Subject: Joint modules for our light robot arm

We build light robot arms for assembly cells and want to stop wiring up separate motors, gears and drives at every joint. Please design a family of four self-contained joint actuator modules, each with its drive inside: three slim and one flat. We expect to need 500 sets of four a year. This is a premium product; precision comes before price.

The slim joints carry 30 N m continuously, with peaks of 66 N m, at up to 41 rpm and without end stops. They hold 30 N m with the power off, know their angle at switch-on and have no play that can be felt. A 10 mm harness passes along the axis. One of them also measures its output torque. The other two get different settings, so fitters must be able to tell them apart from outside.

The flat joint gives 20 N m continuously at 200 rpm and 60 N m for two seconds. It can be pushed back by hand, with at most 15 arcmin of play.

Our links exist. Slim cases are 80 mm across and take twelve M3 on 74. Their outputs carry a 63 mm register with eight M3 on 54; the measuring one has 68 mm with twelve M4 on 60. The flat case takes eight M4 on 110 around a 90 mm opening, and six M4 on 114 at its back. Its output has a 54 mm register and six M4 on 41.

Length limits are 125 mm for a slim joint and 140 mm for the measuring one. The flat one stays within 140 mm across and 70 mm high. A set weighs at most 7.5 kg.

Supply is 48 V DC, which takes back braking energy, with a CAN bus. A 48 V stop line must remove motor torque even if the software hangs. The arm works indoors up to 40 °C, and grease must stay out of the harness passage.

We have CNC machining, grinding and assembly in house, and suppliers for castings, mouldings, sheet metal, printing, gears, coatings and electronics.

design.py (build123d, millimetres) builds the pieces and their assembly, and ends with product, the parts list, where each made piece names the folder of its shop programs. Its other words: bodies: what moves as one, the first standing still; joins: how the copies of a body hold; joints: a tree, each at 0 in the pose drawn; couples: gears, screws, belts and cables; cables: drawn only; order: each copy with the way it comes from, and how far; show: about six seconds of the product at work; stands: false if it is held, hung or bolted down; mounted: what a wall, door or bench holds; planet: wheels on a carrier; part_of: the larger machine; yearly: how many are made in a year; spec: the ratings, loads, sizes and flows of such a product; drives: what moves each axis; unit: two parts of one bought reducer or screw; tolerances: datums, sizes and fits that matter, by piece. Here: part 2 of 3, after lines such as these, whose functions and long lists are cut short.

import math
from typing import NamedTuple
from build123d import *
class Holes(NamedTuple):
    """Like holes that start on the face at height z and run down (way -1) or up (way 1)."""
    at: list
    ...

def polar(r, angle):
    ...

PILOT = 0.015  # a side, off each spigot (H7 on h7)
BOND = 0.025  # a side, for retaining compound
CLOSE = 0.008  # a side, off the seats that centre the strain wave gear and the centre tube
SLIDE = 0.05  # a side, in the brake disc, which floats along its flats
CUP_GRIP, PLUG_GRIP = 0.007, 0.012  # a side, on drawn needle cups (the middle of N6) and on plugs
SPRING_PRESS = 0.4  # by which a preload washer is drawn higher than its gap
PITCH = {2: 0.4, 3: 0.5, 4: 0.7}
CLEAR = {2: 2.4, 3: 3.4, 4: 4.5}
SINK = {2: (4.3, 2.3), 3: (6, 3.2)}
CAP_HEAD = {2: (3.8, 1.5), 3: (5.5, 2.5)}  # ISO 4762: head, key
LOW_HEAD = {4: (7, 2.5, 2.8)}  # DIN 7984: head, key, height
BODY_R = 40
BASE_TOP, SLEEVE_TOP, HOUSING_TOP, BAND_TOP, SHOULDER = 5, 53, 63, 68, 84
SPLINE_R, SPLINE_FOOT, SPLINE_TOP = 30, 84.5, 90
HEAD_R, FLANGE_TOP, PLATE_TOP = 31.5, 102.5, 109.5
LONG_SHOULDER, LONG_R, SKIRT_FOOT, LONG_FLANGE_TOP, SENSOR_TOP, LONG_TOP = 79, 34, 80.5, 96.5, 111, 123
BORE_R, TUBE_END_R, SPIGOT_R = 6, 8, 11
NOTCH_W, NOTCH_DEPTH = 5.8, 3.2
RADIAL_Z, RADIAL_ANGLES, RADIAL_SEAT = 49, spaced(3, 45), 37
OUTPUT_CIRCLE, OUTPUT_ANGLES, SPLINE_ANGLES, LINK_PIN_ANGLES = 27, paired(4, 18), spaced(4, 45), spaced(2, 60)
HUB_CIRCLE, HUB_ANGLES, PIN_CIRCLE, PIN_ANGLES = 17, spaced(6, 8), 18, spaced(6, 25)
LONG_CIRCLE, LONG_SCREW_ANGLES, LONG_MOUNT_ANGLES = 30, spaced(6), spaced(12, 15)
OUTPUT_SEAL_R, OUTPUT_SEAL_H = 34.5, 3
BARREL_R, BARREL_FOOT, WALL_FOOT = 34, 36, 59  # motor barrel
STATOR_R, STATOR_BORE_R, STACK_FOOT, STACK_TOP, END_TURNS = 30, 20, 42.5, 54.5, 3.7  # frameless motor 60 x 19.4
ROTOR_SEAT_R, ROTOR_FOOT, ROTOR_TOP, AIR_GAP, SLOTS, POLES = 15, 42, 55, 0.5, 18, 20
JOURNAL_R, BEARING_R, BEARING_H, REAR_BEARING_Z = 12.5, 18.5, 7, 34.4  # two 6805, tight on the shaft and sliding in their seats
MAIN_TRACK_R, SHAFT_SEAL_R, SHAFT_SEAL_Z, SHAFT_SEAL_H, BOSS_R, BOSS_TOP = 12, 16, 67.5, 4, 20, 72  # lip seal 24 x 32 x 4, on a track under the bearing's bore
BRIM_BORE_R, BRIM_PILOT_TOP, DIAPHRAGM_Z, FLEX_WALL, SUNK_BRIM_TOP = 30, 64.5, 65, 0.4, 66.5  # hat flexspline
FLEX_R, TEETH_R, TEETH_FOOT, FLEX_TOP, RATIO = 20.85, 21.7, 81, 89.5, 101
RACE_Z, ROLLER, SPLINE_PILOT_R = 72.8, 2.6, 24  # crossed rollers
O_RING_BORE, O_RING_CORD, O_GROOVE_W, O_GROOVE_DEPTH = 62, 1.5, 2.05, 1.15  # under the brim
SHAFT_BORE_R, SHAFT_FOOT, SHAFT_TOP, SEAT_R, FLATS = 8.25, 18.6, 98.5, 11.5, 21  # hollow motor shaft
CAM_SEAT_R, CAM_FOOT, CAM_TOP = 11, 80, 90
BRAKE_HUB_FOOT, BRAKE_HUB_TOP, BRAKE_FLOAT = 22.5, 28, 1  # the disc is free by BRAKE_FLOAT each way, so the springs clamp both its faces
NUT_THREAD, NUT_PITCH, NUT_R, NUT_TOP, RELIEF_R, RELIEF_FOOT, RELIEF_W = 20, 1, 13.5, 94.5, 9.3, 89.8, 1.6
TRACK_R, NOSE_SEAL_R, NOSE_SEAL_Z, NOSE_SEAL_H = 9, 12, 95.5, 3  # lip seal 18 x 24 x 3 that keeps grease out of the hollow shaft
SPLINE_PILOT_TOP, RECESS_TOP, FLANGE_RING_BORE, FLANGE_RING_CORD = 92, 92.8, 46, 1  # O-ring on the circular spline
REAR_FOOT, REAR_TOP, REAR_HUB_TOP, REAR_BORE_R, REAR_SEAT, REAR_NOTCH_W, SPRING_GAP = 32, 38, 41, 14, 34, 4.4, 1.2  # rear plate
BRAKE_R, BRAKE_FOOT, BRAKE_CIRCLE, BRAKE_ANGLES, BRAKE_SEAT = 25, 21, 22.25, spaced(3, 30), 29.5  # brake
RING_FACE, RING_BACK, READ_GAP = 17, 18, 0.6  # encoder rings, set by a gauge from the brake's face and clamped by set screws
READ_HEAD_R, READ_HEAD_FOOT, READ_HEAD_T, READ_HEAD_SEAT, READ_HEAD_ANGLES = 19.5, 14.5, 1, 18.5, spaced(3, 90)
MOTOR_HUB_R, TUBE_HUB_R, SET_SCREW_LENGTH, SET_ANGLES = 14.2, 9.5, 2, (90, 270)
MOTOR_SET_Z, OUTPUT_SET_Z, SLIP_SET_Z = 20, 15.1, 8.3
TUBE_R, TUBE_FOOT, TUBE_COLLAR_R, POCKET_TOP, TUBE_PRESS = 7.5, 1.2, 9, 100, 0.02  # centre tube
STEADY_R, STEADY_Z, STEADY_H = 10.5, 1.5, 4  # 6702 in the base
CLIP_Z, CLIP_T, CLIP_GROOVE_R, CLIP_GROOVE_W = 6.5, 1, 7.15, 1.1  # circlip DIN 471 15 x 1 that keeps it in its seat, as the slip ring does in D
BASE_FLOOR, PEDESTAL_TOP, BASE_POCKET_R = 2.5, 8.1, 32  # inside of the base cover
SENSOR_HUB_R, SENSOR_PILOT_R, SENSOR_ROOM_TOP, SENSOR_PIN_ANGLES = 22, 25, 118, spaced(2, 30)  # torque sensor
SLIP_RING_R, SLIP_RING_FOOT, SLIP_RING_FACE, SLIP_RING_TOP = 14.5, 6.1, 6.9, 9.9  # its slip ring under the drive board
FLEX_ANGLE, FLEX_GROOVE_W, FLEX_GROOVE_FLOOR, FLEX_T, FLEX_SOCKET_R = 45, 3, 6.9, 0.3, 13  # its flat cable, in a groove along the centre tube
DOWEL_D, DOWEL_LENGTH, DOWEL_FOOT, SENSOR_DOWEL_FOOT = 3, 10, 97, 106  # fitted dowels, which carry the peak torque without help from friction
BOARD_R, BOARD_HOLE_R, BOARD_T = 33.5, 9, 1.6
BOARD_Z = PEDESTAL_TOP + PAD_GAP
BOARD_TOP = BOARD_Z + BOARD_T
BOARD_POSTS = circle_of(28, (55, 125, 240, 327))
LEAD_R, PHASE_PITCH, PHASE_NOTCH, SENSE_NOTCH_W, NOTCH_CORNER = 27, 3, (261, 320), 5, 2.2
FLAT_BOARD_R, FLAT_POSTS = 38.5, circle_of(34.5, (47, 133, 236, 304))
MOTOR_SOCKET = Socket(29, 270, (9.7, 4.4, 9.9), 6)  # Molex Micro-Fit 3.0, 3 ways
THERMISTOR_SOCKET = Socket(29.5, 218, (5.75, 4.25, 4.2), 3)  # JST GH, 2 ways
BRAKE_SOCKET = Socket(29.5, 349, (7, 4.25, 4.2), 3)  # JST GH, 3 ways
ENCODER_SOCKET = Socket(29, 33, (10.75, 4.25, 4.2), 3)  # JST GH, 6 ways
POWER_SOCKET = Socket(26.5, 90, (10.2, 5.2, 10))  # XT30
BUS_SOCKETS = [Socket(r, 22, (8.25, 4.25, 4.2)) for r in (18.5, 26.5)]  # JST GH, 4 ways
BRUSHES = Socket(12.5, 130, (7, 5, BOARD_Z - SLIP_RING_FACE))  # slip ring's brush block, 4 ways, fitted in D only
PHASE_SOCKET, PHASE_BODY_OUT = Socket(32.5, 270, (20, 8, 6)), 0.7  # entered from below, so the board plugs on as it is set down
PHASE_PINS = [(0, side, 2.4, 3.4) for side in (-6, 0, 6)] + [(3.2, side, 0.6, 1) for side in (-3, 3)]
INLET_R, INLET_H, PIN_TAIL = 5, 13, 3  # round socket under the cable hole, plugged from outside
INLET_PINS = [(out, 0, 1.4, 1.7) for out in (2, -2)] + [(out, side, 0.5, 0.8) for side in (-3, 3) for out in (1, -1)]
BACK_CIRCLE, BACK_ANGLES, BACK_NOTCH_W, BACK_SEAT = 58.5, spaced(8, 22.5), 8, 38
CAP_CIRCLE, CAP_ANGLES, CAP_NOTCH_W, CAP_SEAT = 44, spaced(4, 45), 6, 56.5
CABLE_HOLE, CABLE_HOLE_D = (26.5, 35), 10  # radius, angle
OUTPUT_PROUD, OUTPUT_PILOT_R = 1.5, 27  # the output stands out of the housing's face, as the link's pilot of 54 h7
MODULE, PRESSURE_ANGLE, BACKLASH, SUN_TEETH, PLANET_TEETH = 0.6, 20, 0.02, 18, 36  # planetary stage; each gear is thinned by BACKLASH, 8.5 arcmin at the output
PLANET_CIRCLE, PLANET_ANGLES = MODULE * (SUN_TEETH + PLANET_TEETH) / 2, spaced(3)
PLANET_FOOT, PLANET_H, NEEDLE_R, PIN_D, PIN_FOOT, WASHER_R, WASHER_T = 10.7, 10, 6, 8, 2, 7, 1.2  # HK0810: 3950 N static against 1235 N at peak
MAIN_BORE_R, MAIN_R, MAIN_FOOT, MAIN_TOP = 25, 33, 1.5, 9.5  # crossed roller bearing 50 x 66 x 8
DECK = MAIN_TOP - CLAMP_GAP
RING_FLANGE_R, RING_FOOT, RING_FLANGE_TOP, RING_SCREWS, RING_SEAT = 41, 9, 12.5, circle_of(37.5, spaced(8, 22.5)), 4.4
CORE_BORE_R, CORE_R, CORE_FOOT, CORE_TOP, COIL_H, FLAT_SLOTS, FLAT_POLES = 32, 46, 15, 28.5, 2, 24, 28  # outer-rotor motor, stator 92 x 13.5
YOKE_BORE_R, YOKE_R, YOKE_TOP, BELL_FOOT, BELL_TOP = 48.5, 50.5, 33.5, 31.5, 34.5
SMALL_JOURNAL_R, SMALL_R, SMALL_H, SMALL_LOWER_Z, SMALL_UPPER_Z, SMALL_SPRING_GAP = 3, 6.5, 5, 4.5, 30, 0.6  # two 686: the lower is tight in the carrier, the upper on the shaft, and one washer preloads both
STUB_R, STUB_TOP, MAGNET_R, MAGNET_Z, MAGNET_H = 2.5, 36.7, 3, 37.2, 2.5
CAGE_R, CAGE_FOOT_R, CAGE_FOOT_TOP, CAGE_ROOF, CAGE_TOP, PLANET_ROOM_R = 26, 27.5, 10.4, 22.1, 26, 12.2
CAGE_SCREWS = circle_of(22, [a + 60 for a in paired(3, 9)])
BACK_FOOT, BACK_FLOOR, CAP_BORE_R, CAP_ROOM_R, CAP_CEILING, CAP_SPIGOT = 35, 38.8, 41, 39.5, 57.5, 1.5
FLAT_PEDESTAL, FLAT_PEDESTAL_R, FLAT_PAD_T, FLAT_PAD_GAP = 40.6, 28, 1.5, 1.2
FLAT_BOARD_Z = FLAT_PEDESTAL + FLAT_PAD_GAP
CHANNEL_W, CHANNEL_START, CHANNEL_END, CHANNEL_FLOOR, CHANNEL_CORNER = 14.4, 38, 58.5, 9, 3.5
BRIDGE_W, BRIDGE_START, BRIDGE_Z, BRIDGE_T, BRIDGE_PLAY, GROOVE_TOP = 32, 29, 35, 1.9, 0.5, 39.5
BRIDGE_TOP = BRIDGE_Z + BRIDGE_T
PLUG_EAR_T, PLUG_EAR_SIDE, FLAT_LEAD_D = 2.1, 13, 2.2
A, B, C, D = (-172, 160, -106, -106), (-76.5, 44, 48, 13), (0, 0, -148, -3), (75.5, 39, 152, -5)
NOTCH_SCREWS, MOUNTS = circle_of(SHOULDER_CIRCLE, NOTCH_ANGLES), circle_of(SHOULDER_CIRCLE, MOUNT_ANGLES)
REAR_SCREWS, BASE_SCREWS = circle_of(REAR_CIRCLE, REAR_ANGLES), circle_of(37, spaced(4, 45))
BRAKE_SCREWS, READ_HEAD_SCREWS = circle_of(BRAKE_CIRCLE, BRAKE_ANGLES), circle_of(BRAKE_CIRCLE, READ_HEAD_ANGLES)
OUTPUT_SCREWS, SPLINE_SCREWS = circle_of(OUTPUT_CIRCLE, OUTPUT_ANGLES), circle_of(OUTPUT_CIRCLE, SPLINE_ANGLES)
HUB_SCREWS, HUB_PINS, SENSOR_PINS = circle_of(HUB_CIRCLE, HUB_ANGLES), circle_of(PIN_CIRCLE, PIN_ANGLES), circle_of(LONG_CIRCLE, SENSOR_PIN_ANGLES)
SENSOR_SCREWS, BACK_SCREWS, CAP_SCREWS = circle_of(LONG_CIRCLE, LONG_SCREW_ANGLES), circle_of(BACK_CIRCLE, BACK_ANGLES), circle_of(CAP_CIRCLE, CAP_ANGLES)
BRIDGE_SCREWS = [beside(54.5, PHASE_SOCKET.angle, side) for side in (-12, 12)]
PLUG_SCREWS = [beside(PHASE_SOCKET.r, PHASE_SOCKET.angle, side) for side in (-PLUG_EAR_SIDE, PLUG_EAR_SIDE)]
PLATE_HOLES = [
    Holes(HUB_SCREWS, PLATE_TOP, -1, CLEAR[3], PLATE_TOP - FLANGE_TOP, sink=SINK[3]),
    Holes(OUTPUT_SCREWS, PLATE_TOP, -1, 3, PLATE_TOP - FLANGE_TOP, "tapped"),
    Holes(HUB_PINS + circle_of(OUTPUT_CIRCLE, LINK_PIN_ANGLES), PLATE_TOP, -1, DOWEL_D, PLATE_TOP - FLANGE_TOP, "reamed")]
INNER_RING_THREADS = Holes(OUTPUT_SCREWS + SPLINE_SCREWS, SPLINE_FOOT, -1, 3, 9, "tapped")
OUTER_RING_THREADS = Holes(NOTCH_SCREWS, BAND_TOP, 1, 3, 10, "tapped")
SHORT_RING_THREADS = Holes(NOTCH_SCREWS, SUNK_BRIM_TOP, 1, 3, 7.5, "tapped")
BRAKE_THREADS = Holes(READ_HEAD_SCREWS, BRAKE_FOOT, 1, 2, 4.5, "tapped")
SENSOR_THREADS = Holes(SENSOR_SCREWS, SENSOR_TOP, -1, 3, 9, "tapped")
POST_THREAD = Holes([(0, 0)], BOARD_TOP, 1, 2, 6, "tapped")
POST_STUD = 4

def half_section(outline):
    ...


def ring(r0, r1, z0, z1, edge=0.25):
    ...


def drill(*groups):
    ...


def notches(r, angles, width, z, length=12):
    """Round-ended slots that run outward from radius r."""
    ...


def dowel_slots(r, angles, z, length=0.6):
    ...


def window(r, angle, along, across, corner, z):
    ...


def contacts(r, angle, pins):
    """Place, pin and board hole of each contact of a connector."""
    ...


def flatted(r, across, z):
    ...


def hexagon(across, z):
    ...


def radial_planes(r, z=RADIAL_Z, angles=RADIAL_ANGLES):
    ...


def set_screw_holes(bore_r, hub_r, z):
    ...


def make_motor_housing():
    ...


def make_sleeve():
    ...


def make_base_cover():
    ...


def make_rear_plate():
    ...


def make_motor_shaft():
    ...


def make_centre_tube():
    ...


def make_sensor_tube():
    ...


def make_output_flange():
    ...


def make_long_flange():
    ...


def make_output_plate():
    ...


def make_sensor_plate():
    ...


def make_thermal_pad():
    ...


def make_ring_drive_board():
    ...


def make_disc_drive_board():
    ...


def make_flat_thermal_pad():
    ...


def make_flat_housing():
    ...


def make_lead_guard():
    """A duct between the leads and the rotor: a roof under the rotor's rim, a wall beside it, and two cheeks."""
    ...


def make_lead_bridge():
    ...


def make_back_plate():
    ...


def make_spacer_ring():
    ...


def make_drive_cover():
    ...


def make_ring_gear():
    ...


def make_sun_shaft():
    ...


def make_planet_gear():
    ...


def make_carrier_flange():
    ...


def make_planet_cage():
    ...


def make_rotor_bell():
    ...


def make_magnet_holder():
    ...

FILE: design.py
# ---------------------------------------------------------------- bought: strain wave gear and its main bearing
def make_flexspline(brim_r=BODY_R, brim_top=BAND_TOP):
    outside, skin = FLEX_R + FLEX_WALL, DIAPHRAGM_Z + FLEX_WALL
    with BuildPart() as part:
        revolve(half_section([
            (FLEX_R, DIAPHRAGM_Z, 0.4), (BRIM_BORE_R, DIAPHRAGM_Z), (BRIM_BORE_R, HOUSING_TOP, 0.3), (brim_r, HOUSING_TOP, 0.3), (brim_r, brim_top, 0.4),
            (BRIM_BORE_R + 2, brim_top, 0.2), (BRIM_BORE_R + 2, skin), (outside, skin, 0.2), (outside, TEETH_FOOT - 1), (TEETH_R, TEETH_FOOT),
            (TEETH_R, FLEX_TOP), (FLEX_R, FLEX_TOP)]), Axis.Z)
        drill(Holes(NOTCH_SCREWS + MOUNTS, brim_top, -1, 3.5, brim_top - HOUSING_TOP))
    return part.part


def make_short_flexspline():
    return make_flexspline(BODY_R - 0.7, SUNK_BRIM_TOP)


def make_circular_spline():
    bore, pilot = TEETH_R + 0.1, SPLINE_PILOT_R - PILOT
    with BuildPart() as part:
        revolve(half_section([
            (bore, TEETH_FOOT, 0.3), (pilot, TEETH_FOOT, 0.3), (pilot, SPLINE_FOOT), (SPLINE_R, SPLINE_FOOT, 0.3), (SPLINE_R, SPLINE_TOP, 0.2),
            (pilot, SPLINE_TOP), (pilot, SPLINE_PILOT_TOP, 0.3), (bore, SPLINE_PILOT_TOP)]), Axis.Z)
        extrude(notches(OUTPUT_CIRCLE, SPLINE_ANGLES, NOTCH_W, SPLINE_TOP), -NOTCH_DEPTH, mode=Mode.SUBTRACT)
        drill(Holes(OUTPUT_SCREWS + SPLINE_SCREWS, SPLINE_TOP, -1, CLEAR[3], SPLINE_TOP - SPLINE_FOOT))
    return part.part


def make_wave_generator():
    """Cam and flexible ball bearing; the oval of 0.25 is left round"""
    rim, foot = FLEX_R - 0.05, FLEX_TOP - 6.7
    with BuildPart() as part:
        revolve(half_section([
            (10, CAM_FOOT), (15, CAM_FOOT, 0.3), (15, foot), (16.3, foot), (16.3, foot + 1.3), (19.6, foot + 1.3), (19.6, foot), (rim, foot, 0.3),
            (rim, FLEX_TOP, 0.3), (19.6, FLEX_TOP), (19.6, FLEX_TOP - 1.3), (16.3, FLEX_TOP - 1.3), (16.3, FLEX_TOP), (15, FLEX_TOP), (15, CAM_TOP), (10, CAM_TOP)]), Axis.Z)
        extrude(flatted(CAM_SEAT_R, FLATS, CAM_FOOT), CAM_TOP - CAM_FOOT, mode=Mode.SUBTRACT)
    return part.part


def make_main_inner_ring():
    with BuildPart() as part:
        revolve(half_section([
            (22.5, 69.5, 0.3), (SPLINE_R, 69.5, 0.3), (SPLINE_R, RACE_Z - ROLLER), (SPLINE_R + ROLLER, RACE_Z), (SPLINE_R, RACE_Z + ROLLER),
            (SPLINE_R, SPLINE_FOOT, 0.3), (SPLINE_PILOT_R, SPLINE_FOOT, 0.3), (SPLINE_PILOT_R, TEETH_FOOT - 0.5), (22.5, TEETH_FOOT - 0.5)]), Axis.Z)
        drill(INNER_RING_THREADS)
    return part.part


def main_outer_ring(top, brim_top, rim, threads):
    bore, pilot, seal_floor = SPLINE_R + 0.5, BRIM_BORE_R + 2 - PILOT, top - OUTPUT_SEAL_H
    with BuildPart() as part:
        revolve(half_section([
            (bore, brim_top - 0.8), (pilot, brim_top - 0.8, 0.2), (pilot, brim_top), *rim, (BODY_R, top, 0.4), (OUTPUT_SEAL_R, top, 0.3), (OUTPUT_SEAL_R, seal_floor),
            (bore, seal_floor), (bore, RACE_Z + ROLLER - 0.45), (SPLINE_R + ROLLER + 0.05, RACE_Z), (bore, RACE_Z - ROLLER + 0.45)]), Axis.Z)
        drill(Holes(MOUNTS, top, -1, 3.5, top - brim_top), threads)
    return part.part


def make_main_outer_ring():
    return main_outer_ring(SHOULDER, BAND_TOP, [(BODY_R, BAND_TOP, 0.3)], OUTER_RING_THREADS)


def make_short_outer_ring():
    skirt = [(BODY_R - 0.65, SUNK_BRIM_TOP), (BODY_R - 0.65, HOUSING_TOP + 0.1), (BODY_R, HOUSING_TOP + 0.1, 0.2)]
    return main_outer_ring(LONG_SHOULDER, SUNK_BRIM_TOP, skirt, SHORT_RING_THREADS)


def make_lip_seal(shaft_r, r, height):
    with BuildPart() as part:
        revolve(half_section([
            (shaft_r, 0.8), (shaft_r + 1, 0.3), (shaft_r + 1.5, height - 1), (r - 1, height - 1), (r - 1, 0), (r, 0, 0.3), (r, height, 0.3),
            (shaft_r + 0.5, height), (shaft_r, 1.2)]), Axis.Z)
    return part.part


def make_o_ring(bore, cord):
    with BuildPart() as part:
        Torus((bore + cord) / 2, cord / 2)
    return part.part


def make_lock_nut():
    with BuildPart() as part:
        revolve(half_section(ring(NUT_THREAD / 2, NUT_R, CAM_TOP, NUT_TOP, 0.3)), Axis.Z)
        with Locations((0, 0, (CAM_TOP + NUT_TOP) / 2)), PolarLocations(NUT_R, 4):
            Box(3, 4, NUT_TOP - CAM_TOP, mode=Mode.SUBTRACT)
    return part.part


# ---------------------------------------------------------------- bought: motors, brake, encoders, sensor
def coil_heads(count, r0, r1, width, z):
    with BuildSketch(Plane.XY.offset(z)) as sketch:
        with PolarLocations((r0 + r1) / 2, count):
            RectangleRounded(r1 - r0, width, 1.5)
    return sketch.sketch


def make_stator():
    with BuildPart() as part:
        revolve(half_section(ring(STATOR_BORE_R, STATOR_R - BOND, STACK_FOOT, STACK_TOP)), Axis.Z)
        extrude(coil_heads(SLOTS, STATOR_BORE_R + 1.2, STATOR_R - 1.6, 6.6, STACK_FOOT - END_TURNS), STACK_TOP - STACK_FOOT + 2 * END_TURNS)
        with Locations((0, 0, (STACK_FOOT + STACK_TOP) / 2)), PolarLocations(STATOR_BORE_R, SLOTS, 180 / SLOTS):
            Box(2, 1.2, STACK_TOP - STACK_FOOT, mode=Mode.SUBTRACT)
    return part.part


def make_rotor():
    with BuildPart() as part:
        revolve(half_section(ring(ROTOR_SEAT_R, STATOR_BORE_R - AIR_GAP, ROTOR_FOOT, ROTOR_TOP)), Axis.Z)
        with Locations((0, 0, (ROTOR_FOOT + ROTOR_TOP) / 2)), PolarLocations(STATOR_BORE_R - AIR_GAP, POLES):
            Box(3.6, 0.8, ROTOR_TOP - ROTOR_FOOT, mode=Mode.SUBTRACT)
    return part.part


def make_flat_stator():
    with BuildPart() as part:
        revolve(half_section(ring(CORE_BORE_R, CORE_R, CORE_FOOT, CORE_TOP)), Axis.Z)
        extrude(coil_heads(FLAT_SLOTS, CORE_BORE_R + 2.5, CORE_R - 1.2, 8.2, CORE_FOOT - COIL_H), CORE_TOP - CORE_FOOT + 2 * COIL_H)
        with Locations((0, 0, (CORE_FOOT + CORE_TOP) / 2)), PolarLocations(CORE_R, FLAT_SLOTS, 180 / FLAT_SLOTS):
            Box(2, 1.8, CORE_TOP - CORE_FOOT, mode=Mode.SUBTRACT)
    return part.part


def make_flat_rotor():
    bore = CORE_R + AIR_GAP
    with BuildPart() as part:
        revolve(half_section([(bore, CORE_FOOT), (YOKE_R, CORE_FOOT, 0.3), (YOKE_R, YOKE_TOP), (YOKE_BORE_R, YOKE_TOP, 0.3), (YOKE_BORE_R, CORE_TOP), (bore, CORE_TOP)]), Axis.Z)
        with Locations((0, 0, (CORE_FOOT + CORE_TOP) / 2)), PolarLocations(bore, FLAT_POLES):
            Box(3.6, 1.2, CORE_TOP - CORE_FOOT, mode=Mode.SUBTRACT)
    return part.part


def make_brake_body():
    """Cover plate, armature and field body with its coil and springs, drawn released."""
    disc_foot, disc_top = BRAKE_HUB_FOOT - 0.1, BRAKE_HUB_FOOT + 1.6
    with BuildPart() as part:
        revolve(half_section([
            (14.5, BRAKE_FOOT), (BRAKE_R, BRAKE_FOOT, 0.3), (BRAKE_R, 25.6), (BRAKE_R - 0.4, 25.6), (BRAKE_R - 0.4, 25.9), (BRAKE_R, 25.9), (BRAKE_R, REAR_FOOT, 0.3),
            (REAR_BORE_R - PILOT, REAR_FOOT), (REAR_BORE_R - PILOT, REAR_FOOT + 1, 0.3), (13, REAR_FOOT + 1), (13, BRAKE_HUB_TOP + 0.5), (14, BRAKE_HUB_TOP + 0.5),
            (14, disc_top), (19.8, disc_top), (19.8, disc_foot), (14.5, disc_foot)]), Axis.Z)
        drill(Holes(BRAKE_SCREWS, BRAKE_FOOT, 1, CLEAR[2], REAR_FOOT - BRAKE_FOOT, sink=(SINK[2][0], BRAKE_SEAT - BRAKE_FOOT)), BRAKE_THREADS)
    return part.part


def make_brake_disc():
    """It slides on the shaft's flats, and nothing on the shaft holds it endwise: the armature pushes it onto the cover plate."""
    with BuildPart() as part:
        revolve(half_section([
            (10, BRAKE_HUB_FOOT), (19.4, BRAKE_HUB_FOOT), (19.4, BRAKE_HUB_FOOT + 1.5), (13.5, BRAKE_HUB_FOOT + 1.5), (13.5, BRAKE_HUB_TOP), (10, BRAKE_HUB_TOP)]), Axis.Z)
        extrude(flatted(SEAT_R + SLIDE, FLATS + 2 * SLIDE, BRAKE_HUB_FOOT), BRAKE_HUB_TOP - BRAKE_HUB_FOOT, mode=Mode.SUBTRACT)
    return part.part


def make_motor_encoder_ring():
    top, back = BRAKE_HUB_FOOT - BRAKE_FLOAT, SHAFT_FOOT + 0.2
    with BuildPart() as part:
        revolve(half_section([
            (SEAT_R, SHAFT_FOOT), (13.2, SHAFT_FOOT), (13.2, RING_FACE), (18.5, RING_FACE), (18.5, back), (MOTOR_HUB_R, back), (MOTOR_HUB_R, top), (SEAT_R, top, 0.3)]), Axis.Z)
        set_screw_holes(SEAT_R, MOTOR_HUB_R, MOTOR_SET_Z)
    return part.part


def make_output_encoder_ring():
    foot = 2 * OUTPUT_SET_Z - RING_FACE
    with BuildPart() as part:
        revolve(half_section([(TUBE_R, foot), (TUBE_HUB_R, foot, 0.2), (TUBE_HUB_R, RING_FACE), (12.5, RING_FACE), (12.5, RING_BACK), (TUBE_R, RING_BACK, 0.3)]), Axis.Z)
        set_screw_holes(TUBE_R, TUBE_HUB_R, OUTPUT_SET_Z)
    return part.part


def make_encoder_read_head():
    top = READ_HEAD_FOOT + READ_HEAD_T
    with BuildPart() as part:
        with BuildSketch(Plane.XY.offset(READ_HEAD_FOOT)):
            Circle(READ_HEAD_R)
            with PolarLocations(BRAKE_CIRCLE - 2, len(READ_HEAD_ANGLES), READ_HEAD_ANGLES[0]):
                SlotCenterToCenter(4, 6.4)
            Circle(TUBE_HUB_R + 0.5, mode=Mode.SUBTRACT)
        extrude(amount=READ_HEAD_T)
        with BuildSketch(Plane.XY.offset(top)):
            with Locations(*READ_HEAD_SCREWS):
                Circle(3)
        extrude(amount=BRAKE_FOOT - top)
        with BuildSketch(Plane.XY.offset(top)):
            with Locations((11.6, 0), (-16.2, 0)):
                Rectangle(3, 5)
        extrude(amount=RING_FACE - READ_GAP - top)
        drill(Holes(READ_HEAD_SCREWS, READ_HEAD_FOOT, 1, CLEAR[2], BRAKE_FOOT - READ_HEAD_FOOT, sink=(SINK[2][0], READ_HEAD_SEAT - READ_HEAD_FOOT)))
    return part.part


def make_torque_sensor():
    """Hub with the flat cable's socket, gauged web and outer ring; the pilots centre it, and radial slots of 3 H7 take the dowels without play."""
    foot, pilot, inside = LONG_FLANGE_TOP + 0.3, SENSOR_PILOT_R - PILOT, SENSOR_HUB_R + 1.5
    with BuildPart() as part:
        revolve(half_section([
            (SPIGOT_R, FLANGE_TOP, 0.4), (SENSOR_HUB_R, FLANGE_TOP), (SENSOR_HUB_R, 105), (inside, 105), (inside, foot), (LONG_R, foot, 0.3), (LONG_R, SENSOR_TOP),
            (pilot, SENSOR_TOP), (pilot, SENSOR_TOP + 1.5, 0.3), (inside, SENSOR_TOP + 1.5), (inside, 107), (SENSOR_HUB_R, 107), (SENSOR_HUB_R, PLATE_TOP), (SPIGOT_R, PLATE_TOP)]), Axis.Z)
        extrude(window(FLEX_SOCKET_R + 2, FLEX_ANGLE, 5, 4, 0.3, PLATE_TOP), 2)
        drill(PLATE_HOLES[0], SENSOR_THREADS)
        extrude(dowel_slots(PIN_CIRCLE, PIN_ANGLES, FLANGE_TOP), PLATE_TOP - FLANGE_TOP, mode=Mode.SUBTRACT)
        extrude(dowel_slots(LONG_CIRCLE, SENSOR_PIN_ANGLES, SENSOR_TOP), SENSOR_DOWEL_FOOT - 0.5 - SENSOR_TOP, mode=Mode.SUBTRACT)
    return part.part


def make_slip_ring():
    """A disc with four gold tracks on its upper face; the flat cable plugs into its hub."""
    with BuildPart() as part:
        revolve(half_section([
            (TUBE_R, SLIP_RING_FOOT), (SLIP_RING_R, SLIP_RING_FOOT), (SLIP_RING_R, SLIP_RING_FACE), (TUBE_HUB_R, SLIP_RING_FACE), (TUBE_HUB_R, SLIP_RING_TOP), (TUBE_R, SLIP_RING_TOP, 0.3)]), Axis.Z)
        set_screw_holes(TUBE_R, TUBE_HUB_R, SLIP_SET_Z)
    return part.part


def make_brushes():
    """A block with four sprung fingers, drawn as they lie on their tracks."""
    along, across, high = BRUSHES.size
    with BuildPart() as part:
        Box(across, along, high - 1.5, align=(Align.CENTER, Align.CENTER, Align.MIN))
        with Locations((-0.3, 0)), GridLocations(1.1, 0, 4, 1):
            Box(0.6, 1, high, align=(Align.CENTER, Align.CENTER, Align.MIN))
    return part.part


# ---------------------------------------------------------------- bought: bearings, fasteners, connectors
def make_ring(r0, r1, height, edge=0.25):
    with BuildPart() as part:
        revolve(half_section(ring(r0, r1, 0, height, edge)), Axis.Z)
    return part.part


def make_bearing_rings(r0, r1, height, share=0.32, edge=0.3):
    """Inner ring with its raceway, and outer ring with its balls or rollers and seals."""
    split, back, middle, race = r0 + share * (r1 - r0), r1 - 0.3 * (r1 - r0), height / 2, 0.15 * (r1 - r0)
    groove = [(split, middle - race), (split - race, middle), (split, middle + race)]
    with BuildPart() as inner:
        revolve(half_section([(r0, 0, edge), (split, 0), *groove, (split, height), (r0, height, edge)]), Axis.Z)
    with BuildPart() as outer:
        revolve(half_section([
            (split + 0.03, 0.3), (back, 0.3), (back, 0), (r1, 0, edge), (r1, height, edge), (back, height), (back, height - 0.3), (split + 0.03, height - 0.3),
            *[(r + 0.03, z) for r, z in groove[::-1]]]), Axis.Z)
    return inner.part, outer.part


def make_wave_washer(r0, r1, gap, t, waves=4):
    """Drawn into what it presses on."""
    rise, crest = gap + SPRING_PRESS - t, (r0 + r1) / 2
    wave = [(k * crest / waves, rise * (1 + math.cos((waves - k) * math.pi / 2)) / 2) for k in range(-waves - 1, waves + 2)]
    with BuildPart() as part:
        with BuildSketch(Plane.XZ):
            with BuildLine():
                under, over = Spline(*wave), Spline(*[(x, z + t) for x, z in wave])
                Line(under @ 0, over @ 0), Line(under @ 1, over @ 1)
            make_face()
        extrude(amount=r1 + 1, both=True)
        revolve(half_section([(r0, -1), (r1, -1), (r1, 2), (r0, 2)]), Axis.Z, mode=Mode.INTERSECT)
    return part.part

def make_circlip():
    """DIN 471 15 x 1, drawn as it sits in its groove."""
    back, tip, lug, eye, gap = 2.2, 1.2, 3.6, 1.7, 2
    with BuildPart() as part:
        with BuildSketch():
            with Locations(((tip - back) / 2, 0)):
                Circle(CLIP_GROOVE_R + (back + tip) / 2)
            with Locations((CLIP_GROOVE_R, 0)):
                Rectangle(2 * lug, gap + 2 * lug)
            Circle(CLIP_GROOVE_R + lug, mode=Mode.INTERSECT)
            Circle(CLIP_GROOVE_R, mode=Mode.SUBTRACT)
            Rectangle(2 * TUBE_R, gap, align=(Align.MIN, Align.CENTER), mode=Mode.SUBTRACT)
            with Locations((CLIP_GROOVE_R + back - eye / 2, 0)), GridLocations(0, gap + lug, 1, 2):
                Circle(eye / 2, mode=Mode.SUBTRACT)
        extrude(amount=CLIP_T)
    return part.part


def make_cap_screw(d, length, low=False):
    head, key, high = LOW_HEAD[d] if low else (*CAP_HEAD[d], d)
    with BuildPart() as part:
        revolve(half_section([(0, -length), (d / 2, -length, 0.12 * d), (d / 2, 0), (head / 2, 0), (head / 2, high, 0.08 * d), (0, high)]), Axis.Z)
        extrude(hexagon(key, high), -0.55 * high, mode=Mode.SUBTRACT)
    return part.part


def make_set_screw(length):
    """ISO 4026 M2."""
    with BuildPart() as part:
        revolve(half_section([(0, -length), (1, -length, 0.24), (1, 0), (0, 0)]), Axis.Z)
        extrude(hexagon(0.9, 0), -0.8, mode=Mode.SUBTRACT)
    return part.part


def make_pin(d, length, edge):
    with BuildPart() as part:
        revolve(half_section([(0, 0), (d / 2, 0, edge), (d / 2, length, edge), (0, length)]), Axis.Z)
    return part.part


def make_board_post():
    with BuildPart() as part:
        extrude(hexagon(4, BOARD_TOP), REAR_FOOT - BOARD_TOP)
        with Locations((0, 0, REAR_FOOT + POST_STUD / 2)):
            Cylinder(1, POST_STUD)
        drill(POST_THREAD)
    return part.part


def make_socket(size):
    """A shroud with a key rib, standing on z = 0."""
    along, across, high = size
    with BuildPart() as part:
        Box(across, along, high, align=(Align.CENTER, Align.CENTER, Align.MIN))
        with Locations((0, 0, high)):
            Box(across - 1.2, along - 1.2, 0.7 * high, align=(Align.CENTER, Align.CENTER, Align.MAX), mode=Mode.SUBTRACT)
        with Locations((across / 2 - 0.6, 0, high / 2)):
            Box(1, 1, high)
    return part.part


def make_plug(size, proud):
    along, across, high = size
    with BuildPart() as part:
        with Locations((0, 0, 0.3 * high)):
            Box(across - 1.2, along - 1.2 + 2 * PLUG_GRIP, 0.7 * high, align=(Align.CENTER, Align.CENTER, Align.MIN))
        with Locations((across / 2 - 0.6, 0, high / 2)):
            Box(1, 1, high, mode=Mode.SUBTRACT)
        with Locations((0, 0, high)):
            Box(across, along, proud, align=(Align.CENTER, Align.CENTER, Align.MIN))
    return part.part


def phase_block(z):
    along, across, _ = PHASE_SOCKET.size
    return window(PHASE_SOCKET.r + PHASE_BODY_OUT, PHASE_SOCKET.angle, along, across, 1, z)


def make_phase_plug():
    """The leads enter its outer side; its pins stand up through the board."""
    pin_top = FLAT_BOARD_Z + BOARD_T + PHASE_SOCKET.size[2] - 1
    with BuildPart() as part:
        extrude(phase_block(BRIDGE_TOP), FLAT_BOARD_Z - 0.5 - BRIDGE_TOP)
        extrude(window(*PHASE_SOCKET[:2], 2 * PLUG_EAR_SIDE + 5, 5, 2, BRIDGE_TOP), PLUG_EAR_T)
        for at, d, _ in contacts(*PHASE_SOCKET[:2], PHASE_PINS):
            with Locations((*at, (BRIDGE_TOP + pin_top) / 2)):
                Cylinder(d / 2, pin_top - BRIDGE_TOP)
        drill(Holes(PLUG_SCREWS, BRIDGE_TOP, 1, CLEAR[2], PLUG_EAR_T))
    return part.part


def make_phase_socket():
    """Its contacts float by 0.3, to find the pins."""
    foot, high = FLAT_BOARD_Z + BOARD_T, PHASE_SOCKET.size[2]
    with BuildPart() as part:
        extrude(phase_block(foot), high)
        drill(*[Holes([at], foot, 1, d, high) for at, d, _ in contacts(*PHASE_SOCKET[:2], PHASE_PINS)])
    return part.part


def make_inlet_socket():
    """A round shroud with a key rib; its solder tails end 1.6 above the back plate."""
    floor = 0.4 * INLET_H
    with BuildPart() as part:
        revolve(half_section([(0, 0), (INLET_R, 0), (INLET_R, INLET_H), (INLET_R - 0.8, INLET_H, 0.4), (INLET_R - 0.8, floor), (0, floor)]), Axis.Z)
        with Locations((INLET_R - 0.9, 0, INLET_H / 2)):
            Box(0.8, 1, INLET_H - 2)
        for out, side, d, _ in INLET_PINS:
            with Locations((out, side, -PIN_TAIL)):
                Cylinder(d / 2, PIN_TAIL + INLET_H - 2, align=(Align.CENTER, Align.CENTER, Align.MIN))
    return part.part


# ---------------------------------------------------------------- places
def case_of(module):
    return Pos(*module[:2]) * Rot(0, 0, module[2])


def output_of(module):
    return Pos(*module[:2]) * Rot(0, 0, module[3])


def up(z):
    return Pos(0, 0, z)


def driven_down(places, points, z):
    return [place * Pos(x, y, z) for place in places for x, y in points]


def driven_up(places, points, z):
    return [place * Rot(180, 0, 0) for place in driven_down(places, points, z)]


def over_board(socket, z=BOARD_TOP):
    return Rot(0, 0, socket.angle) * Pos(socket.r, 0, z)


def under_board(socket):
    return Rot(0, 0, socket.angle) * Pos(socket.r, 0, BOARD_Z) * Rot(180, 0, 0)


def set_screws(places, seat_r, z):
    return [place * Location(plane) for place in places for plane in radial_planes(seat_r + SET_SCREW_LENGTH, z, SET_ANGLES)]


CASES, OUTPUTS, FLAT = [case_of(m) for m in (B, C, D)], [output_of(m) for m in (B, C, D)], up(OUTPUT_PROUD) * case_of(A)
SENSOR_TUBE = OUTPUTS[2] * Rot(0, 0, FLEX_ANGLE)
TUBES = [*OUTPUTS[:2], SENSOR_TUBE]

if __name__ == "__main__":
    m2x4, m2x6, m2x8, m3x8, m3x10, m3x16, m3x20, m4x8 = (make_cap_screw(*s) for s in ((2, 4), (2, 6), (2, 8), (3, 8), (3, 10), (3, 16), (3, 20), (4, 8, True)))
    motor_inner, motor_outer = make_bearing_rings(JOURNAL_R, BEARING_R, BEARING_H)
    steady_inner, steady_outer = make_bearing_rings(TUBE_R, STEADY_R, STEADY_H)
    sun_inner, sun_outer = make_bearing_rings(SMALL_JOURNAL_R, SMALL_R, SMALL_H)
    carrier_inner, carrier_outer = make_bearing_rings(MAIN_BORE_R, MAIN_R, MAIN_TOP - MAIN_FOOT, 0.4)
    base_cover, dowel, set_screw = make_base_cover(), make_pin(DOWEL_D, DOWEL_LENGTH, 0.3), make_set_screw(SET_SCREW_LENGTH)
    planets = [FLAT * Rot(0, 0, a) * Pos(PLANET_CIRCLE, 0) * Rot(0, 0, 180 / PLANET_TEETH) for a in PLANET_ANGLES]

    def copies(piece, places):
        return [place * piece for place in places]

    def within(places, *spots):
        return [place * spot for place in places for spot in spots]

    assembly = Compound(children=[
        *copies(make_motor_housing(), CASES),  # Motor housing
        *copies(make_sleeve(), CASES),  # Sleeve
        CASES[0] * base_cover,  # Yellow base cover-1
        *copies(base_cover, CASES[1:]),  # Base cover
        *copies(make_rear_plate(), CASES),  # Rear plate
        *copies(make_stator(), CASES),  # Stator
        *copies(make_rotor(), CASES),  # Rotor
        *copies(make_motor_shaft(), CASES),  # Motor shaft
        *copies(motor_inner, within(CASES, up(WALL_FOOT), up(REAR_BEARING_Z))),  # Motor bearing inner ring
        *copies(motor_outer, within(CASES, up(WALL_FOOT), up(REAR_BEARING_Z))),  # Motor bearing outer ring
        *copies(make_wave_washer(15.3, BEARING_R - 0.2, SPRING_GAP, 0.45), within(CASES, up(REAR_BEARING_Z - SPRING_GAP - SPRING_PRESS / 2))),  # Preload spring washer
        *copies(make_lip_seal(MAIN_TRACK_R, SHAFT_SEAL_R, SHAFT_SEAL_H), within(CASES, up(SHAFT_SEAL_Z + SHAFT_SEAL_H) * Rot(180, 0, 0))),  # Shaft seal
        *copies(make_o_ring(O_RING_BORE, O_RING_CORD), within(CASES, up(HOUSING_TOP - O_GROOVE_DEPTH / 2))),  # Housing O-ring
        *copies(make_o_ring(FLANGE_RING_BORE, FLANGE_RING_CORD), within(OUTPUTS, up((SPLINE_PILOT_TOP + RECESS_TOP) / 2))),  # Flange O-ring
        *copies(make_lip_seal(TRACK_R, NOSE_SEAL_R, NOSE_SEAL_H), within(OUTPUTS, up(NOSE_SEAL_Z))),  # Nose seal
        *copies(make_flexspline(), CASES[:2]),  # Flexspline
        CASES[2] * make_short_flexspline(),  # Short flexspline-1
        *copies(make_main_outer_ring(), CASES[:2]),  # Main bearing outer ring
        CASES[2] * make_short_outer_ring(),  # Short main bearing outer ring-1
        *copies(make_main_inner_ring(), OUTPUTS),  # Main bearing inner ring
        *copies(make_lip_seal(SPLINE_R, OUTPUT_SEAL_R, OUTPUT_SEAL_H), [c * up(z - OUTPUT_SEAL_H) for c, z in zip(CASES, (SHOULDER, SHOULDER, LONG_SHOULDER))]),  # Output seal
        *copies(make_circular_spline(), OUTPUTS),  # Circular spline
        *copies(make_wave_generator(), CASES),  # Wave generator
        *copies(make_lock_nut(), CASES),  # Lock nut
        *copies(make_output_flange(), OUTPUTS[:2]),  # Output flange
        *copies(make_output_plate(), OUTPUTS[:2]),  # Output plate
        OUTPUTS[2] * make_long_flange(),  # Long flange-1
        OUTPUTS[2] * make_torque_sensor(),  # Torque sensor-1
        OUTPUTS[2] * make_sensor_plate(),  # Sensor plate-1
        *copies(make_centre_tube(), TUBES[:2]),  # Centre tube
        SENSOR_TUBE * make_sensor_tube(),  # Sensor tube-1
        SENSOR_TUBE * make_slip_ring(),  # Slip ring-1
        CASES[2] * under_board(BRUSHES) * make_brushes(),  # Slip ring brushes-1
        *copies(steady_inner, within(CASES, up(STEADY_Z))),  # Tube bearing inner ring
        *copies(steady_outer, within(CASES, up(STEADY_Z))),  # Tube bearing outer ring
        *copies(make_circlip(), within(TUBES[:2], up(CLIP_Z))),  # Tube circlip
        *copies(make_brake_body(), CASES),  # Brake body
        *copies(make_brake_disc(), CASES),  # Brake disc
        *copies(make_motor_encoder_ring(), CASES),  # Motor encoder ring
        *copies(make_output_encoder_ring(), TUBES),  # Output encoder ring
        *copies(make_encoder_read_head(), CASES),  # Encoder read head
        *copies(make_board_post(), driven_down(CASES, BOARD_POSTS, 0)),  # Board standoff
        *copies(make_ring_drive_board(), within(CASES, up(BOARD_Z))),  # Ring drive board
        *copies(make_thermal_pad(), within(CASES, up(PEDESTAL_TOP))),  # Thermal pad
        *copies(make_socket(MOTOR_SOCKET.size), within(CASES, over_board(MOTOR_SOCKET))),  # Motor socket
        *copies(make_plug(*MOTOR_SOCKET[2:]), within(CASES, over_board(MOTOR_SOCKET))),  # Motor plug
        *copies(make_socket(THERMISTOR_SOCKET.size), within(CASES, over_board(THERMISTOR_SOCKET))),  # Thermistor socket
        *copies(make_plug(*THERMISTOR_SOCKET[2:]), within(CASES, over_board(THERMISTOR_SOCKET))),  # Thermistor plug
        *copies(make_socket(BRAKE_SOCKET.size), within(CASES, over_board(BRAKE_SOCKET))),  # Brake socket
        *copies(make_plug(*BRAKE_SOCKET[2:]), within(CASES, over_board(BRAKE_SOCKET))),  # Brake plug
        *copies(make_socket(ENCODER_SOCKET.size), within(CASES, over_board(ENCODER_SOCKET))),  # Encoder socket
        *copies(make_plug(*ENCODER_SOCKET[2:]), within(CASES, over_board(ENCODER_SOCKET))),  # Encoder plug
        *copies(make_socket(POWER_SOCKET.size), within(CASES, under_board(POWER_SOCKET))),  # Power socket
        *copies(make_socket(BUS_SOCKETS[0].size), within(CASES, *map(under_board, BUS_SOCKETS))),  # Bus socket
        *copies(m3x20, driven_up(CASES[:2], NOTCH_SCREWS, SLEEVE_TOP + NOTCH_DEPTH)),  # Housing screw
        *copies(m3x16, driven_up(CASES[2:], NOTCH_SCREWS, SLEEVE_TOP + NOTCH_DEPTH)),  # Short housing screw
        *copies(m3x10, driven_down(OUTPUTS, SPLINE_SCREWS, SPLINE_TOP - NOTCH_DEPTH)),  # Spline screw, thread lock
        *copies(m3x20, driven_down(OUTPUTS[:2], OUTPUT_SCREWS, FLANGE_TOP - SINK[3][1])),  # Flange screw
        *copies(m3x16, driven_down(OUTPUTS[2:], OUTPUT_SCREWS, LONG_FLANGE_TOP - SINK[3][1])),  # Short flange screw
        *copies(m3x10, driven_down(OUTPUTS, HUB_SCREWS, PLATE_TOP - SINK[3][1])),  # Hub screw
        *copies(dowel, driven_down(OUTPUTS, HUB_PINS, DOWEL_FOOT)),  # Hub dowel
        *copies(dowel, driven_down(OUTPUTS[2:], SENSOR_PINS, SENSOR_DOWEL_FOOT)),  # Sensor plate dowel
        *copies(set_screw, set_screws(CASES, SEAT_R - PILOT, MOTOR_SET_Z)),  # Motor ring set screw
        *copies(set_screw, set_screws(TUBES, TUBE_R - CLOSE, OUTPUT_SET_Z)),  # Output ring set screw
        *copies(set_screw, set_screws(TUBES[2:], TUBE_R - CLOSE, SLIP_SET_Z)),  # Slip ring set screw
        *copies(m3x16, driven_down(OUTPUTS[2:], SENSOR_SCREWS, LONG_TOP - SINK[3][1])),  # Sensor plate screw
        *copies(m2x6, driven_up(CASES, REAR_SCREWS, REAR_SEAT)),  # Rear plate screw
        *copies(m2x6, driven_up(CASES, BRAKE_SCREWS, BRAKE_SEAT)),  # Brake screw
        *copies(m2x6, driven_up(CASES, READ_HEAD_SCREWS, READ_HEAD_SEAT)),  # Read head screw
        *copies(m2x6, driven_up(CASES, BOARD_POSTS, BOARD_Z)),  # Board screw
        *copies(m2x6, within(CASES, *map(Location, radial_planes(RADIAL_SEAT)))),  # Sleeve screw
        *copies(m2x6, driven_up(CASES, BASE_SCREWS, SINK[2][1])),  # Base screw
        FLAT * make_flat_housing(),  # Flat housing-1
        FLAT * make_back_plate(),  # Back plate-1
        FLAT * make_spacer_ring(),  # Spacer ring-1
        FLAT * make_drive_cover(),  # Drive cover-1
        FLAT * make_ring_gear(),  # Ring gear-1
        FLAT * make_sun_shaft(),  # Sun gear shaft-1
        *copies(make_planet_gear(), planets),  # Planet gear
        *copies(make_ring(PIN_D / 2 + 0.015, NEEDLE_R, PLANET_H), within(planets, up(PLANET_FOOT))),  # Planet needle bearing
        *copies(make_ring(PIN_D / 2 + 0.05, WASHER_R, WASHER_T, 0.05), within(planets, up(DECK), up(CAGE_ROOF - WASHER_T))),  # Planet thrust washer
        *copies(make_pin(PIN_D, CAGE_TOP - PIN_FOOT, 0.6), within(planets, up(PIN_FOOT))),  # Planet pin
        FLAT * make_carrier_flange(),  # Carrier flange-1
        FLAT * make_planet_cage(),  # Planet cage-1
        FLAT * up(MAIN_FOOT) * carrier_inner,  # Carrier bearing inner ring-1
        FLAT * up(MAIN_FOOT) * carrier_outer,  # Carrier bearing outer ring-1
        *copies(sun_inner, within([FLAT], up(SMALL_LOWER_Z), up(SMALL_UPPER_Z))),  # Sun bearing inner ring
        *copies(sun_outer, within([FLAT], up(SMALL_LOWER_Z), up(SMALL_UPPER_Z))),  # Sun bearing outer ring
        FLAT * up(SMALL_UPPER_Z + SMALL_H - SPRING_PRESS / 2) * make_wave_washer(5, SMALL_R - 0.2, SMALL_SPRING_GAP, 0.2, waves=3),  # Sun spring washer-1
        FLAT * make_flat_stator(),  # Flat stator-1
        FLAT * make_flat_rotor(),  # Flat rotor-1
        FLAT * make_rotor_bell(),  # Rotor bell-1
        FLAT * make_magnet_holder(),  # Magnet holder-1
        FLAT * up(MAGNET_Z) * make_pin(2 * MAGNET_R, MAGNET_H, 0.15),  # Encoder magnet-1
        FLAT * make_lead_guard(),  # Lead guard-1
        FLAT * make_lead_bridge(),  # Lead bridge-1
        FLAT * make_phase_plug(),  # Flat motor plug-1
        FLAT * make_phase_socket(),  # Flat motor socket-1
        *copies(make_ring(1.1, 2, FLAT_BOARD_Z - BACK_FLOOR, 0.05), driven_down([FLAT], FLAT_POSTS, BACK_FLOOR)),  # Board spacer
        FLAT * up(FLAT_PEDESTAL) * make_flat_thermal_pad(),  # Flat thermal pad-1
        FLAT * up(FLAT_BOARD_Z) * make_disc_drive_board(),  # Disc drive board-1
        FLAT * Rot(0, 0, CABLE_HOLE[1]) * Pos(CABLE_HOLE[0], 0, FLAT_BOARD_Z + BOARD_T) * make_inlet_socket(),  # Flat power socket-1
        *copies(m2x6, driven_down([FLAT], BRIDGE_SCREWS, BRIDGE_TOP)),  # Bridge screw
        *copies(m2x4, driven_down([FLAT], PLUG_SCREWS, BRIDGE_TOP + PLUG_EAR_T)),  # Plug screw
        *copies(m2x8, driven_down([FLAT], FLAT_POSTS, FLAT_BOARD_Z + BOARD_T)),  # Disc board screw
        *copies(m3x20, driven_down([FLAT], CAGE_SCREWS, CAGE_TOP - SINK[3][1])),  # Cage screw
        *copies(m3x8, driven_up([FLAT], RING_SCREWS, RING_SEAT)),  # Ring gear screw
        *copies(m4x8, driven_down([FLAT], BACK_SCREWS, BACK_SEAT)),  # Back plate screw
        *copies(m3x20, driven_down([FLAT], CAP_SCREWS, CAP_SEAT)),  # Cover screw
    ])


# ---------------------------------------------------------------- the product
def nth(name, module, count=1):
    """The copies of a piece that belong to the tall module with that index."""
    return [f"{name}-{module * count + k + 1}" for k in range(count)]


def all_of(name, count):
    return nth(name, 0, count)


def threads(*groups):
    return [{"male": False, "d": g.d, "pitch": PITCH[g.d], "from": [x, y, g.z], "to": [x, y, g.z + g.way * g.depth]} for g in groups if g.kind == "tapped" for x, y in g.at]


def radial_threads(outer_r, bore_r, z, angles=SET_ANGLES):
    return [{"male": False, "d": 2, "pitch": PITCH[2], "from": [*polar(outer_r, a), z], "to": [*polar(bore_r, a), z]} for a in angles]


def nut_thread(male, foot):
    return [{"male": male, "d": NUT_THREAD, "pitch": NUT_PITCH, "from": [0, 0, NUT_TOP], "to": [0, 0, foot]}]


def made(folder, material, finish, holes=(), more=()):
    listed = threads(*holes) + list(more)
    return {"folder": folder, "material": material, "finish": finish, **({"threads": listed} if listed else {})}


def bought(name, material, finish, grams, **more):
    return {"bought": name, "material": material, "finish": finish, "grams": grams, **more}


def screw(size, finish="stainless steel"):
    return {"bought": f"ISO4762 {size}", "finish": finish}


def put(names, way, travel):
    return {"put": [names] if isinstance(names, str) else names, "from": list(way), "travel": travel}


def put_radially(names, turn, angles, travel):
    return [put(name, (*polar(1, turn + a), 0), travel) for name, a in zip(names, angles)]


def first(*names):
    return {"put": list(names)}


def group(name, *steps):
    return {"group": name, "steps": list(steps)}


def cable_point(body, place, r, angle, z, way, side=0):
    """A point of a cable in a module's cylinder coordinates; way is (outward, along the rim, up)."""
    at = place * Rot(0, 0, angle)
    here, ahead = (at * Pos(r, side, z)).position, (at * Pos(r + way[0], side + way[1], z + way[2])).position
    return [body, [round(v, 2) for v in here], [round(v, 3) for v in (ahead - here).normalized()]]


def cable(d, colour, *points):
    return {"d": d, "finish": f"{colour} rubber", "through": list(points)}


ABOVE, BELOW, OUTWARD, INWARD, BACK = (0, 0, 1), (0, 0, -1), (1, 0, 0), (-1, 0, 0), (0, -1, 0)
PHASES = list(zip(("red", "yellow", "blue"), (-1, 0, 1)))
LOOP_R, LOOP_CIRCLES = 4.8, (26, 28, 32.5)  # service loop of the motor leads: the board is plugged on while it is still 20 below its place
TALL = "BCD"
BASES = ["Yellow base cover-1", "Base cover-1", "Base cover-2"]
FLEXSPLINES = ["Flexspline-1", "Flexspline-2", "Short flexspline-1"]
OUTER_RINGS = ["Main bearing outer ring-1", "Main bearing outer ring-2", "Short main bearing outer ring-1"]
FLANGES = ["Output flange-1", "Output flange-2", "Long flange-1"]
CENTRE_TUBES = ["Centre tube-1", "Centre tube-2", "Sensor tube-1"]
HUB_PLATES = ["Output plate-1", "Output plate-2", "Torque sensor-1"]
HOUSING_SCREWS = [nth("Housing screw", 0, 8), nth("Housing screw", 1, 8), all_of("Short housing screw", 8)]
FLANGE_SCREWS = [nth("Flange screw", 0, 8), nth("Flange screw", 1, 8), all_of("Short flange screw", 8)]
LEADS = ("Motor", "Thermistor", "Brake", "Encoder")


def tall_bodies(k):
    n = k + 1
    sensing = ["Sensor plate-1", *all_of("Sensor plate screw", 6), *all_of("Sensor plate dowel", 2), "Slip ring-1", *all_of("Slip ring set screw", 2)] if k == 2 else []
    circlip = nth("Tube circlip", k) if k < 2 else []
    return {
        f"{TALL[k]} output": [FLANGES[k], HUB_PLATES[k], f"Main bearing inner ring-{n}", f"Circular spline-{n}", CENTRE_TUBES[k], f"Tube bearing inner ring-{n}",
                              f"Output encoder ring-{n}", *nth("Output ring set screw", k, 2), f"Nose seal-{n}", f"Flange O-ring-{n}",
                              *nth("Spline screw, thread lock", k, 4), *FLANGE_SCREWS[k], *nth("Hub screw", k, 6), *nth("Hub dowel", k, 6), *sensing, *circlip],
        f"{TALL[k]} rotor": [f"Motor shaft-{n}", f"Rotor-{n}", f"Wave generator-{n}", f"Lock nut-{n}", f"Brake disc-{n}", f"Motor encoder ring-{n}",
                             *nth("Motor ring set screw", k, 2), *nth("Motor bearing inner ring", k, 2)]}


def tall_joins(k):
    n, board = k + 1, f"Ring drive board-{k + 1}"
    return [
        [f"Stator-{n}", f"Motor housing-{n}", "glue"], [f"Rotor-{n}", f"Motor shaft-{n}", "glue"], [CENTRE_TUBES[k], FLANGES[k], "press"],
        [f"Shaft seal-{n}", f"Motor housing-{n}", "press"], [f"Output seal-{n}", OUTER_RINGS[k], "press"],
        [f"Tube bearing outer ring-{n}", BASES[k], "press"], [f"Nose seal-{n}", FLANGES[k], "press"],
        *[[inner, f"Motor shaft-{n}", "press"] for inner in nth("Motor bearing inner ring", k, 2)],
        *[[dowel, FLANGES[k], "press"] for dowel in nth("Hub dowel", k, 6)],
        *[[socket, board, "solder"] for socket in tall_sockets(k)],
        *[[f"{lead} plug-{n}", f"{lead} socket-{n}", "press"] for lead in LEADS]]  # every plug is held by its latch, which is not drawn


def tall_sockets(k):
    return [f"{name} socket-{k + 1}" for name in (*LEADS, "Power")] + nth("Bus socket", k, 2) + ["Slip ring brushes-1"] * (k == 2)


def tall_order(k):
    """The shaft goes in on a mandrel through its bore, which keeps the magnets off the stator until the front bearing has found its seat."""
    n, name, (_, _, case_turn, output_turn) = k + 1, TALL[k], (B, C, D)[k]
    tube_turn = output_turn + FLEX_ANGLE * (k == 2)
    front, rear = ([f"Motor bearing {side} ring-{i}" for side in ("inner", "outer")] for i in (2 * n - 1, 2 * n))
    sensor_plate = [put("@D plate", ABOVE, 15), put(all_of("Sensor plate screw", 6), ABOVE, 25)] if k == 2 else []
    small_plugs = [{"put": [f"{lead} plug-{n}"], "path": [[0, 0, 4], [*polar(15, case_turn + socket.angle), 0]]}
                   for lead, socket in zip(LEADS[1:], (THERMISTOR_SOCKET, BRAKE_SOCKET, ENCODER_SOCKET))]
    slip_ring = [put("Slip ring-1", BELOW, 12), *put_radially(all_of("Slip ring set screw", 2), tube_turn, SET_ANGLES, 5)] if k == 2 else []
    circlip = [put(f"Tube circlip-{n}", BELOW, 10)] if k < 2 else []
    return [
        group(f"{name} shaft", first(f"Motor shaft-{n}"), put(f"Rotor-{n}", BELOW, 40), put(front, ABOVE, 45), put(rear, BELOW, 25)),
        group(f"{name} flange", first(FLANGES[k]), put(CENTRE_TUBES[k], BELOW, 35), put(f"Nose seal-{n}", BELOW, 100), put(nth("Hub dowel", k, 6), ABOVE, 15)),
        group(f"{name} drive", first(f"Ring drive board-{n}"), put(tall_sockets(k)[:4], ABOVE, 10), put(tall_sockets(k)[4:], BELOW, 10), put(f"Motor plug-{n}", ABOVE, 10)),
        group(f"{name} base", first(BASES[k]), put([f"Tube bearing {side} ring-{n}" for side in ("inner", "outer")], ABOVE, 10), put(f"Thermal pad-{n}", ABOVE, 5)),
        group(f"module {name}", first(f"Motor housing-{n}"), put(f"Stator-{n}", BELOW, 25), put(f"@{name} shaft", BELOW, 65),
              put(f"Preload spring washer-{n}", BELOW, 20), put(f"Rear plate-{n}", BELOW, 25), put(nth("Rear plate screw", k, 4), BELOW, 25),
              put(f"Shaft seal-{n}", ABOVE, 35), put([f"Brake body-{n}", f"Brake disc-{n}"], BELOW, 15), put(nth("Brake screw", k, 3), BELOW, 20),
              put(f"Housing O-ring-{n}", ABOVE, 40), put(FLEXSPLINES[k], ABOVE, 40), put([OUTER_RINGS[k], f"Main bearing inner ring-{n}"], ABOVE, 40),
              put(HOUSING_SCREWS[k], BELOW, 60), put(f"Output seal-{n}", ABOVE, 25), put(f"Circular spline-{n}", ABOVE, 20), put(nth("Spline screw, thread lock", k, 4), ABOVE, 20),
              put(f"Wave generator-{n}", ABOVE, 20), put(f"Lock nut-{n}", ABOVE, 10), put(f"Flange O-ring-{n}", ABOVE, 10),
              put(f"@{name} flange", ABOVE, 100), put(FLANGE_SCREWS[k], ABOVE, 35),
              put(HUB_PLATES[k], ABOVE, 15), put(nth("Hub screw", k, 6), ABOVE, 20), *sensor_plate,
              put(f"Motor encoder ring-{n}", BELOW, 22), *put_radially(nth("Motor ring set screw", k, 2), case_turn, SET_ANGLES, 15),
              put(f"Output encoder ring-{n}", BELOW, 20), *put_radially(nth("Output ring set screw", k, 2), tube_turn, SET_ANGLES, 5),
              put(f"Encoder read head-{n}", BELOW, 22), put(nth("Read head screw", k, 3), BELOW, 25), put(nth("Board standoff", k, 4), BELOW, 35),
              put(f"@{name} drive", BELOW, 20), put(nth("Board screw", k, 4), BELOW, 15), *small_plugs, *slip_ring, *circlip,
              put(f"Sleeve-{n}", BELOW, 55), *put_radially(nth("Sleeve screw", k, 3), case_turn, RADIAL_ANGLES, 12),
              put(f"@{name} base", BELOW, 12), put(nth("Base screw", k, 4), BELOW, 12))]


def tall_cables(k):
    def at(*point):
        return cable_point("cases", CASES[k], *point)

    def plug(socket, side=0):
        return at(socket.r, socket.angle, BOARD_TOP + socket.size[2] + socket.plug, BELOW, side)

    def motor_lead(colour, place):
        r, top = LOOP_CIRCLES[place + 1], BOARD_TOP + MOTOR_SOCKET.size[2] + MOTOR_SOCKET.plug
        bend = LOOP_R * r / LEAD_R
        start, dip, rise, crest = (MOTOR_SOCKET.angle + math.degrees((place * PHASE_PITCH + bends * LOOP_R) / LEAD_R) for bends in (4, 3, 2, 1))
        return cable(1.5, colour, at(LEAD_R, start, coil, BELOW), at((LEAD_R + r) / 2, start, (coil + top) / 2, (2 * (r - LEAD_R), 0, top - coil)),
                     at(r, start, top, BELOW), at(r, dip, top - bend, BACK), at(r, rise, top, ABOVE),
                     at((r + MOTOR_SOCKET.r) / 2, crest, top + bend, (MOTOR_SOCKET.r - r, -2 * bend, 0)), plug(MOTOR_SOCKET, place * PHASE_PITCH))

    coil = STACK_FOOT - END_TURNS
    return [
        *[motor_lead(*phase) for phase in PHASES],
        cable(1.2, "white", at(LEAD_R, THERMISTOR_SOCKET.angle, coil, BELOW), at(LEAD_R, THERMISTOR_SOCKET.angle, REAR_FOOT, BELOW), plug(THERMISTOR_SOCKET)),
        cable(1.2, "black", at(BRAKE_R, BRAKE_SOCKET.angle, 29, OUTWARD), at(BRAKE_SOCKET.r, BRAKE_SOCKET.angle, 24.5, BELOW), plug(BRAKE_SOCKET)),
        cable(1.2, "grey", at(READ_HEAD_R, 8, READ_HEAD_FOOT + READ_HEAD_T / 2, OUTWARD), at(24.5, 8, READ_HEAD_FOOT + READ_HEAD_T / 2, OUTWARD), at(30.5, 8, 21, ABOVE),
              at(30, 20.5, 27, (0, 1, 0)), at(ENCODER_SOCKET.r, ENCODER_SOCKET.angle, 21, BELOW), plug(ENCODER_SOCKET))]


def sensor_cable():
    """It turns with the output from end to end, and is glued into the tube's groove."""
    r, top, bend = FLEX_GROOVE_FLOOR + FLEX_T / 2 + 0.05, PLATE_TOP + 1, 1.5
    way = [(FLEX_SOCKET_R, top, INWARD), (r + bend, top, INWARD), (r, top - bend, BELOW), (r, SLIP_RING_TOP + 1, BELOW), (TUBE_R - FLEX_T / 2, SLIP_SET_Z, (0.2, 0, -1))]
    return cable(FLEX_T, "orange", *[cable_point("D output", SENSOR_TUBE, radius, 0, z, heading) for radius, z, heading in way])


def flat_cables():
    bend, low, high, out = 3 * FLAT_LEAD_D + 0.1, CHANNEL_FLOOR + 1.4, GROOVE_TOP - 1.3, CHANNEL_END - 1.6

    def lead(d, colour, side, plug_side):
        way = [(CORE_R - 3, CORE_FOOT - COIL_H, (1, 0, -1.25), side), (CORE_R + 2.4, low, OUTWARD, side), (out - bend, low, OUTWARD, side), (out, low + bend, ABOVE, side),
               (out, high - bend, ABOVE, side), (out - bend, high, INWARD, side), (PHASE_SOCKET.r + PHASE_BODY_OUT + PHASE_SOCKET.size[1] / 2, high, INWARD, plug_side)]
        return cable(d, colour, *[cable_point("cases", FLAT, r, PHASE_SOCKET.angle, z, heading, offset) for r, z, heading, offset in way])

    return [*[lead(FLAT_LEAD_D, colour, place * (FLAT_LEAD_D + 0.2), place * PHASE_PINS[2][1]) for colour, place in PHASES], lead(1.2, "white", 4.3, 8.7)]


def hinge(name, on, x, y, z, **more):
    return {"name": name, "type": "hinge", "on": on, "moves": name, "at": [x, y, z], "axis": [0, 0, 1], **more}
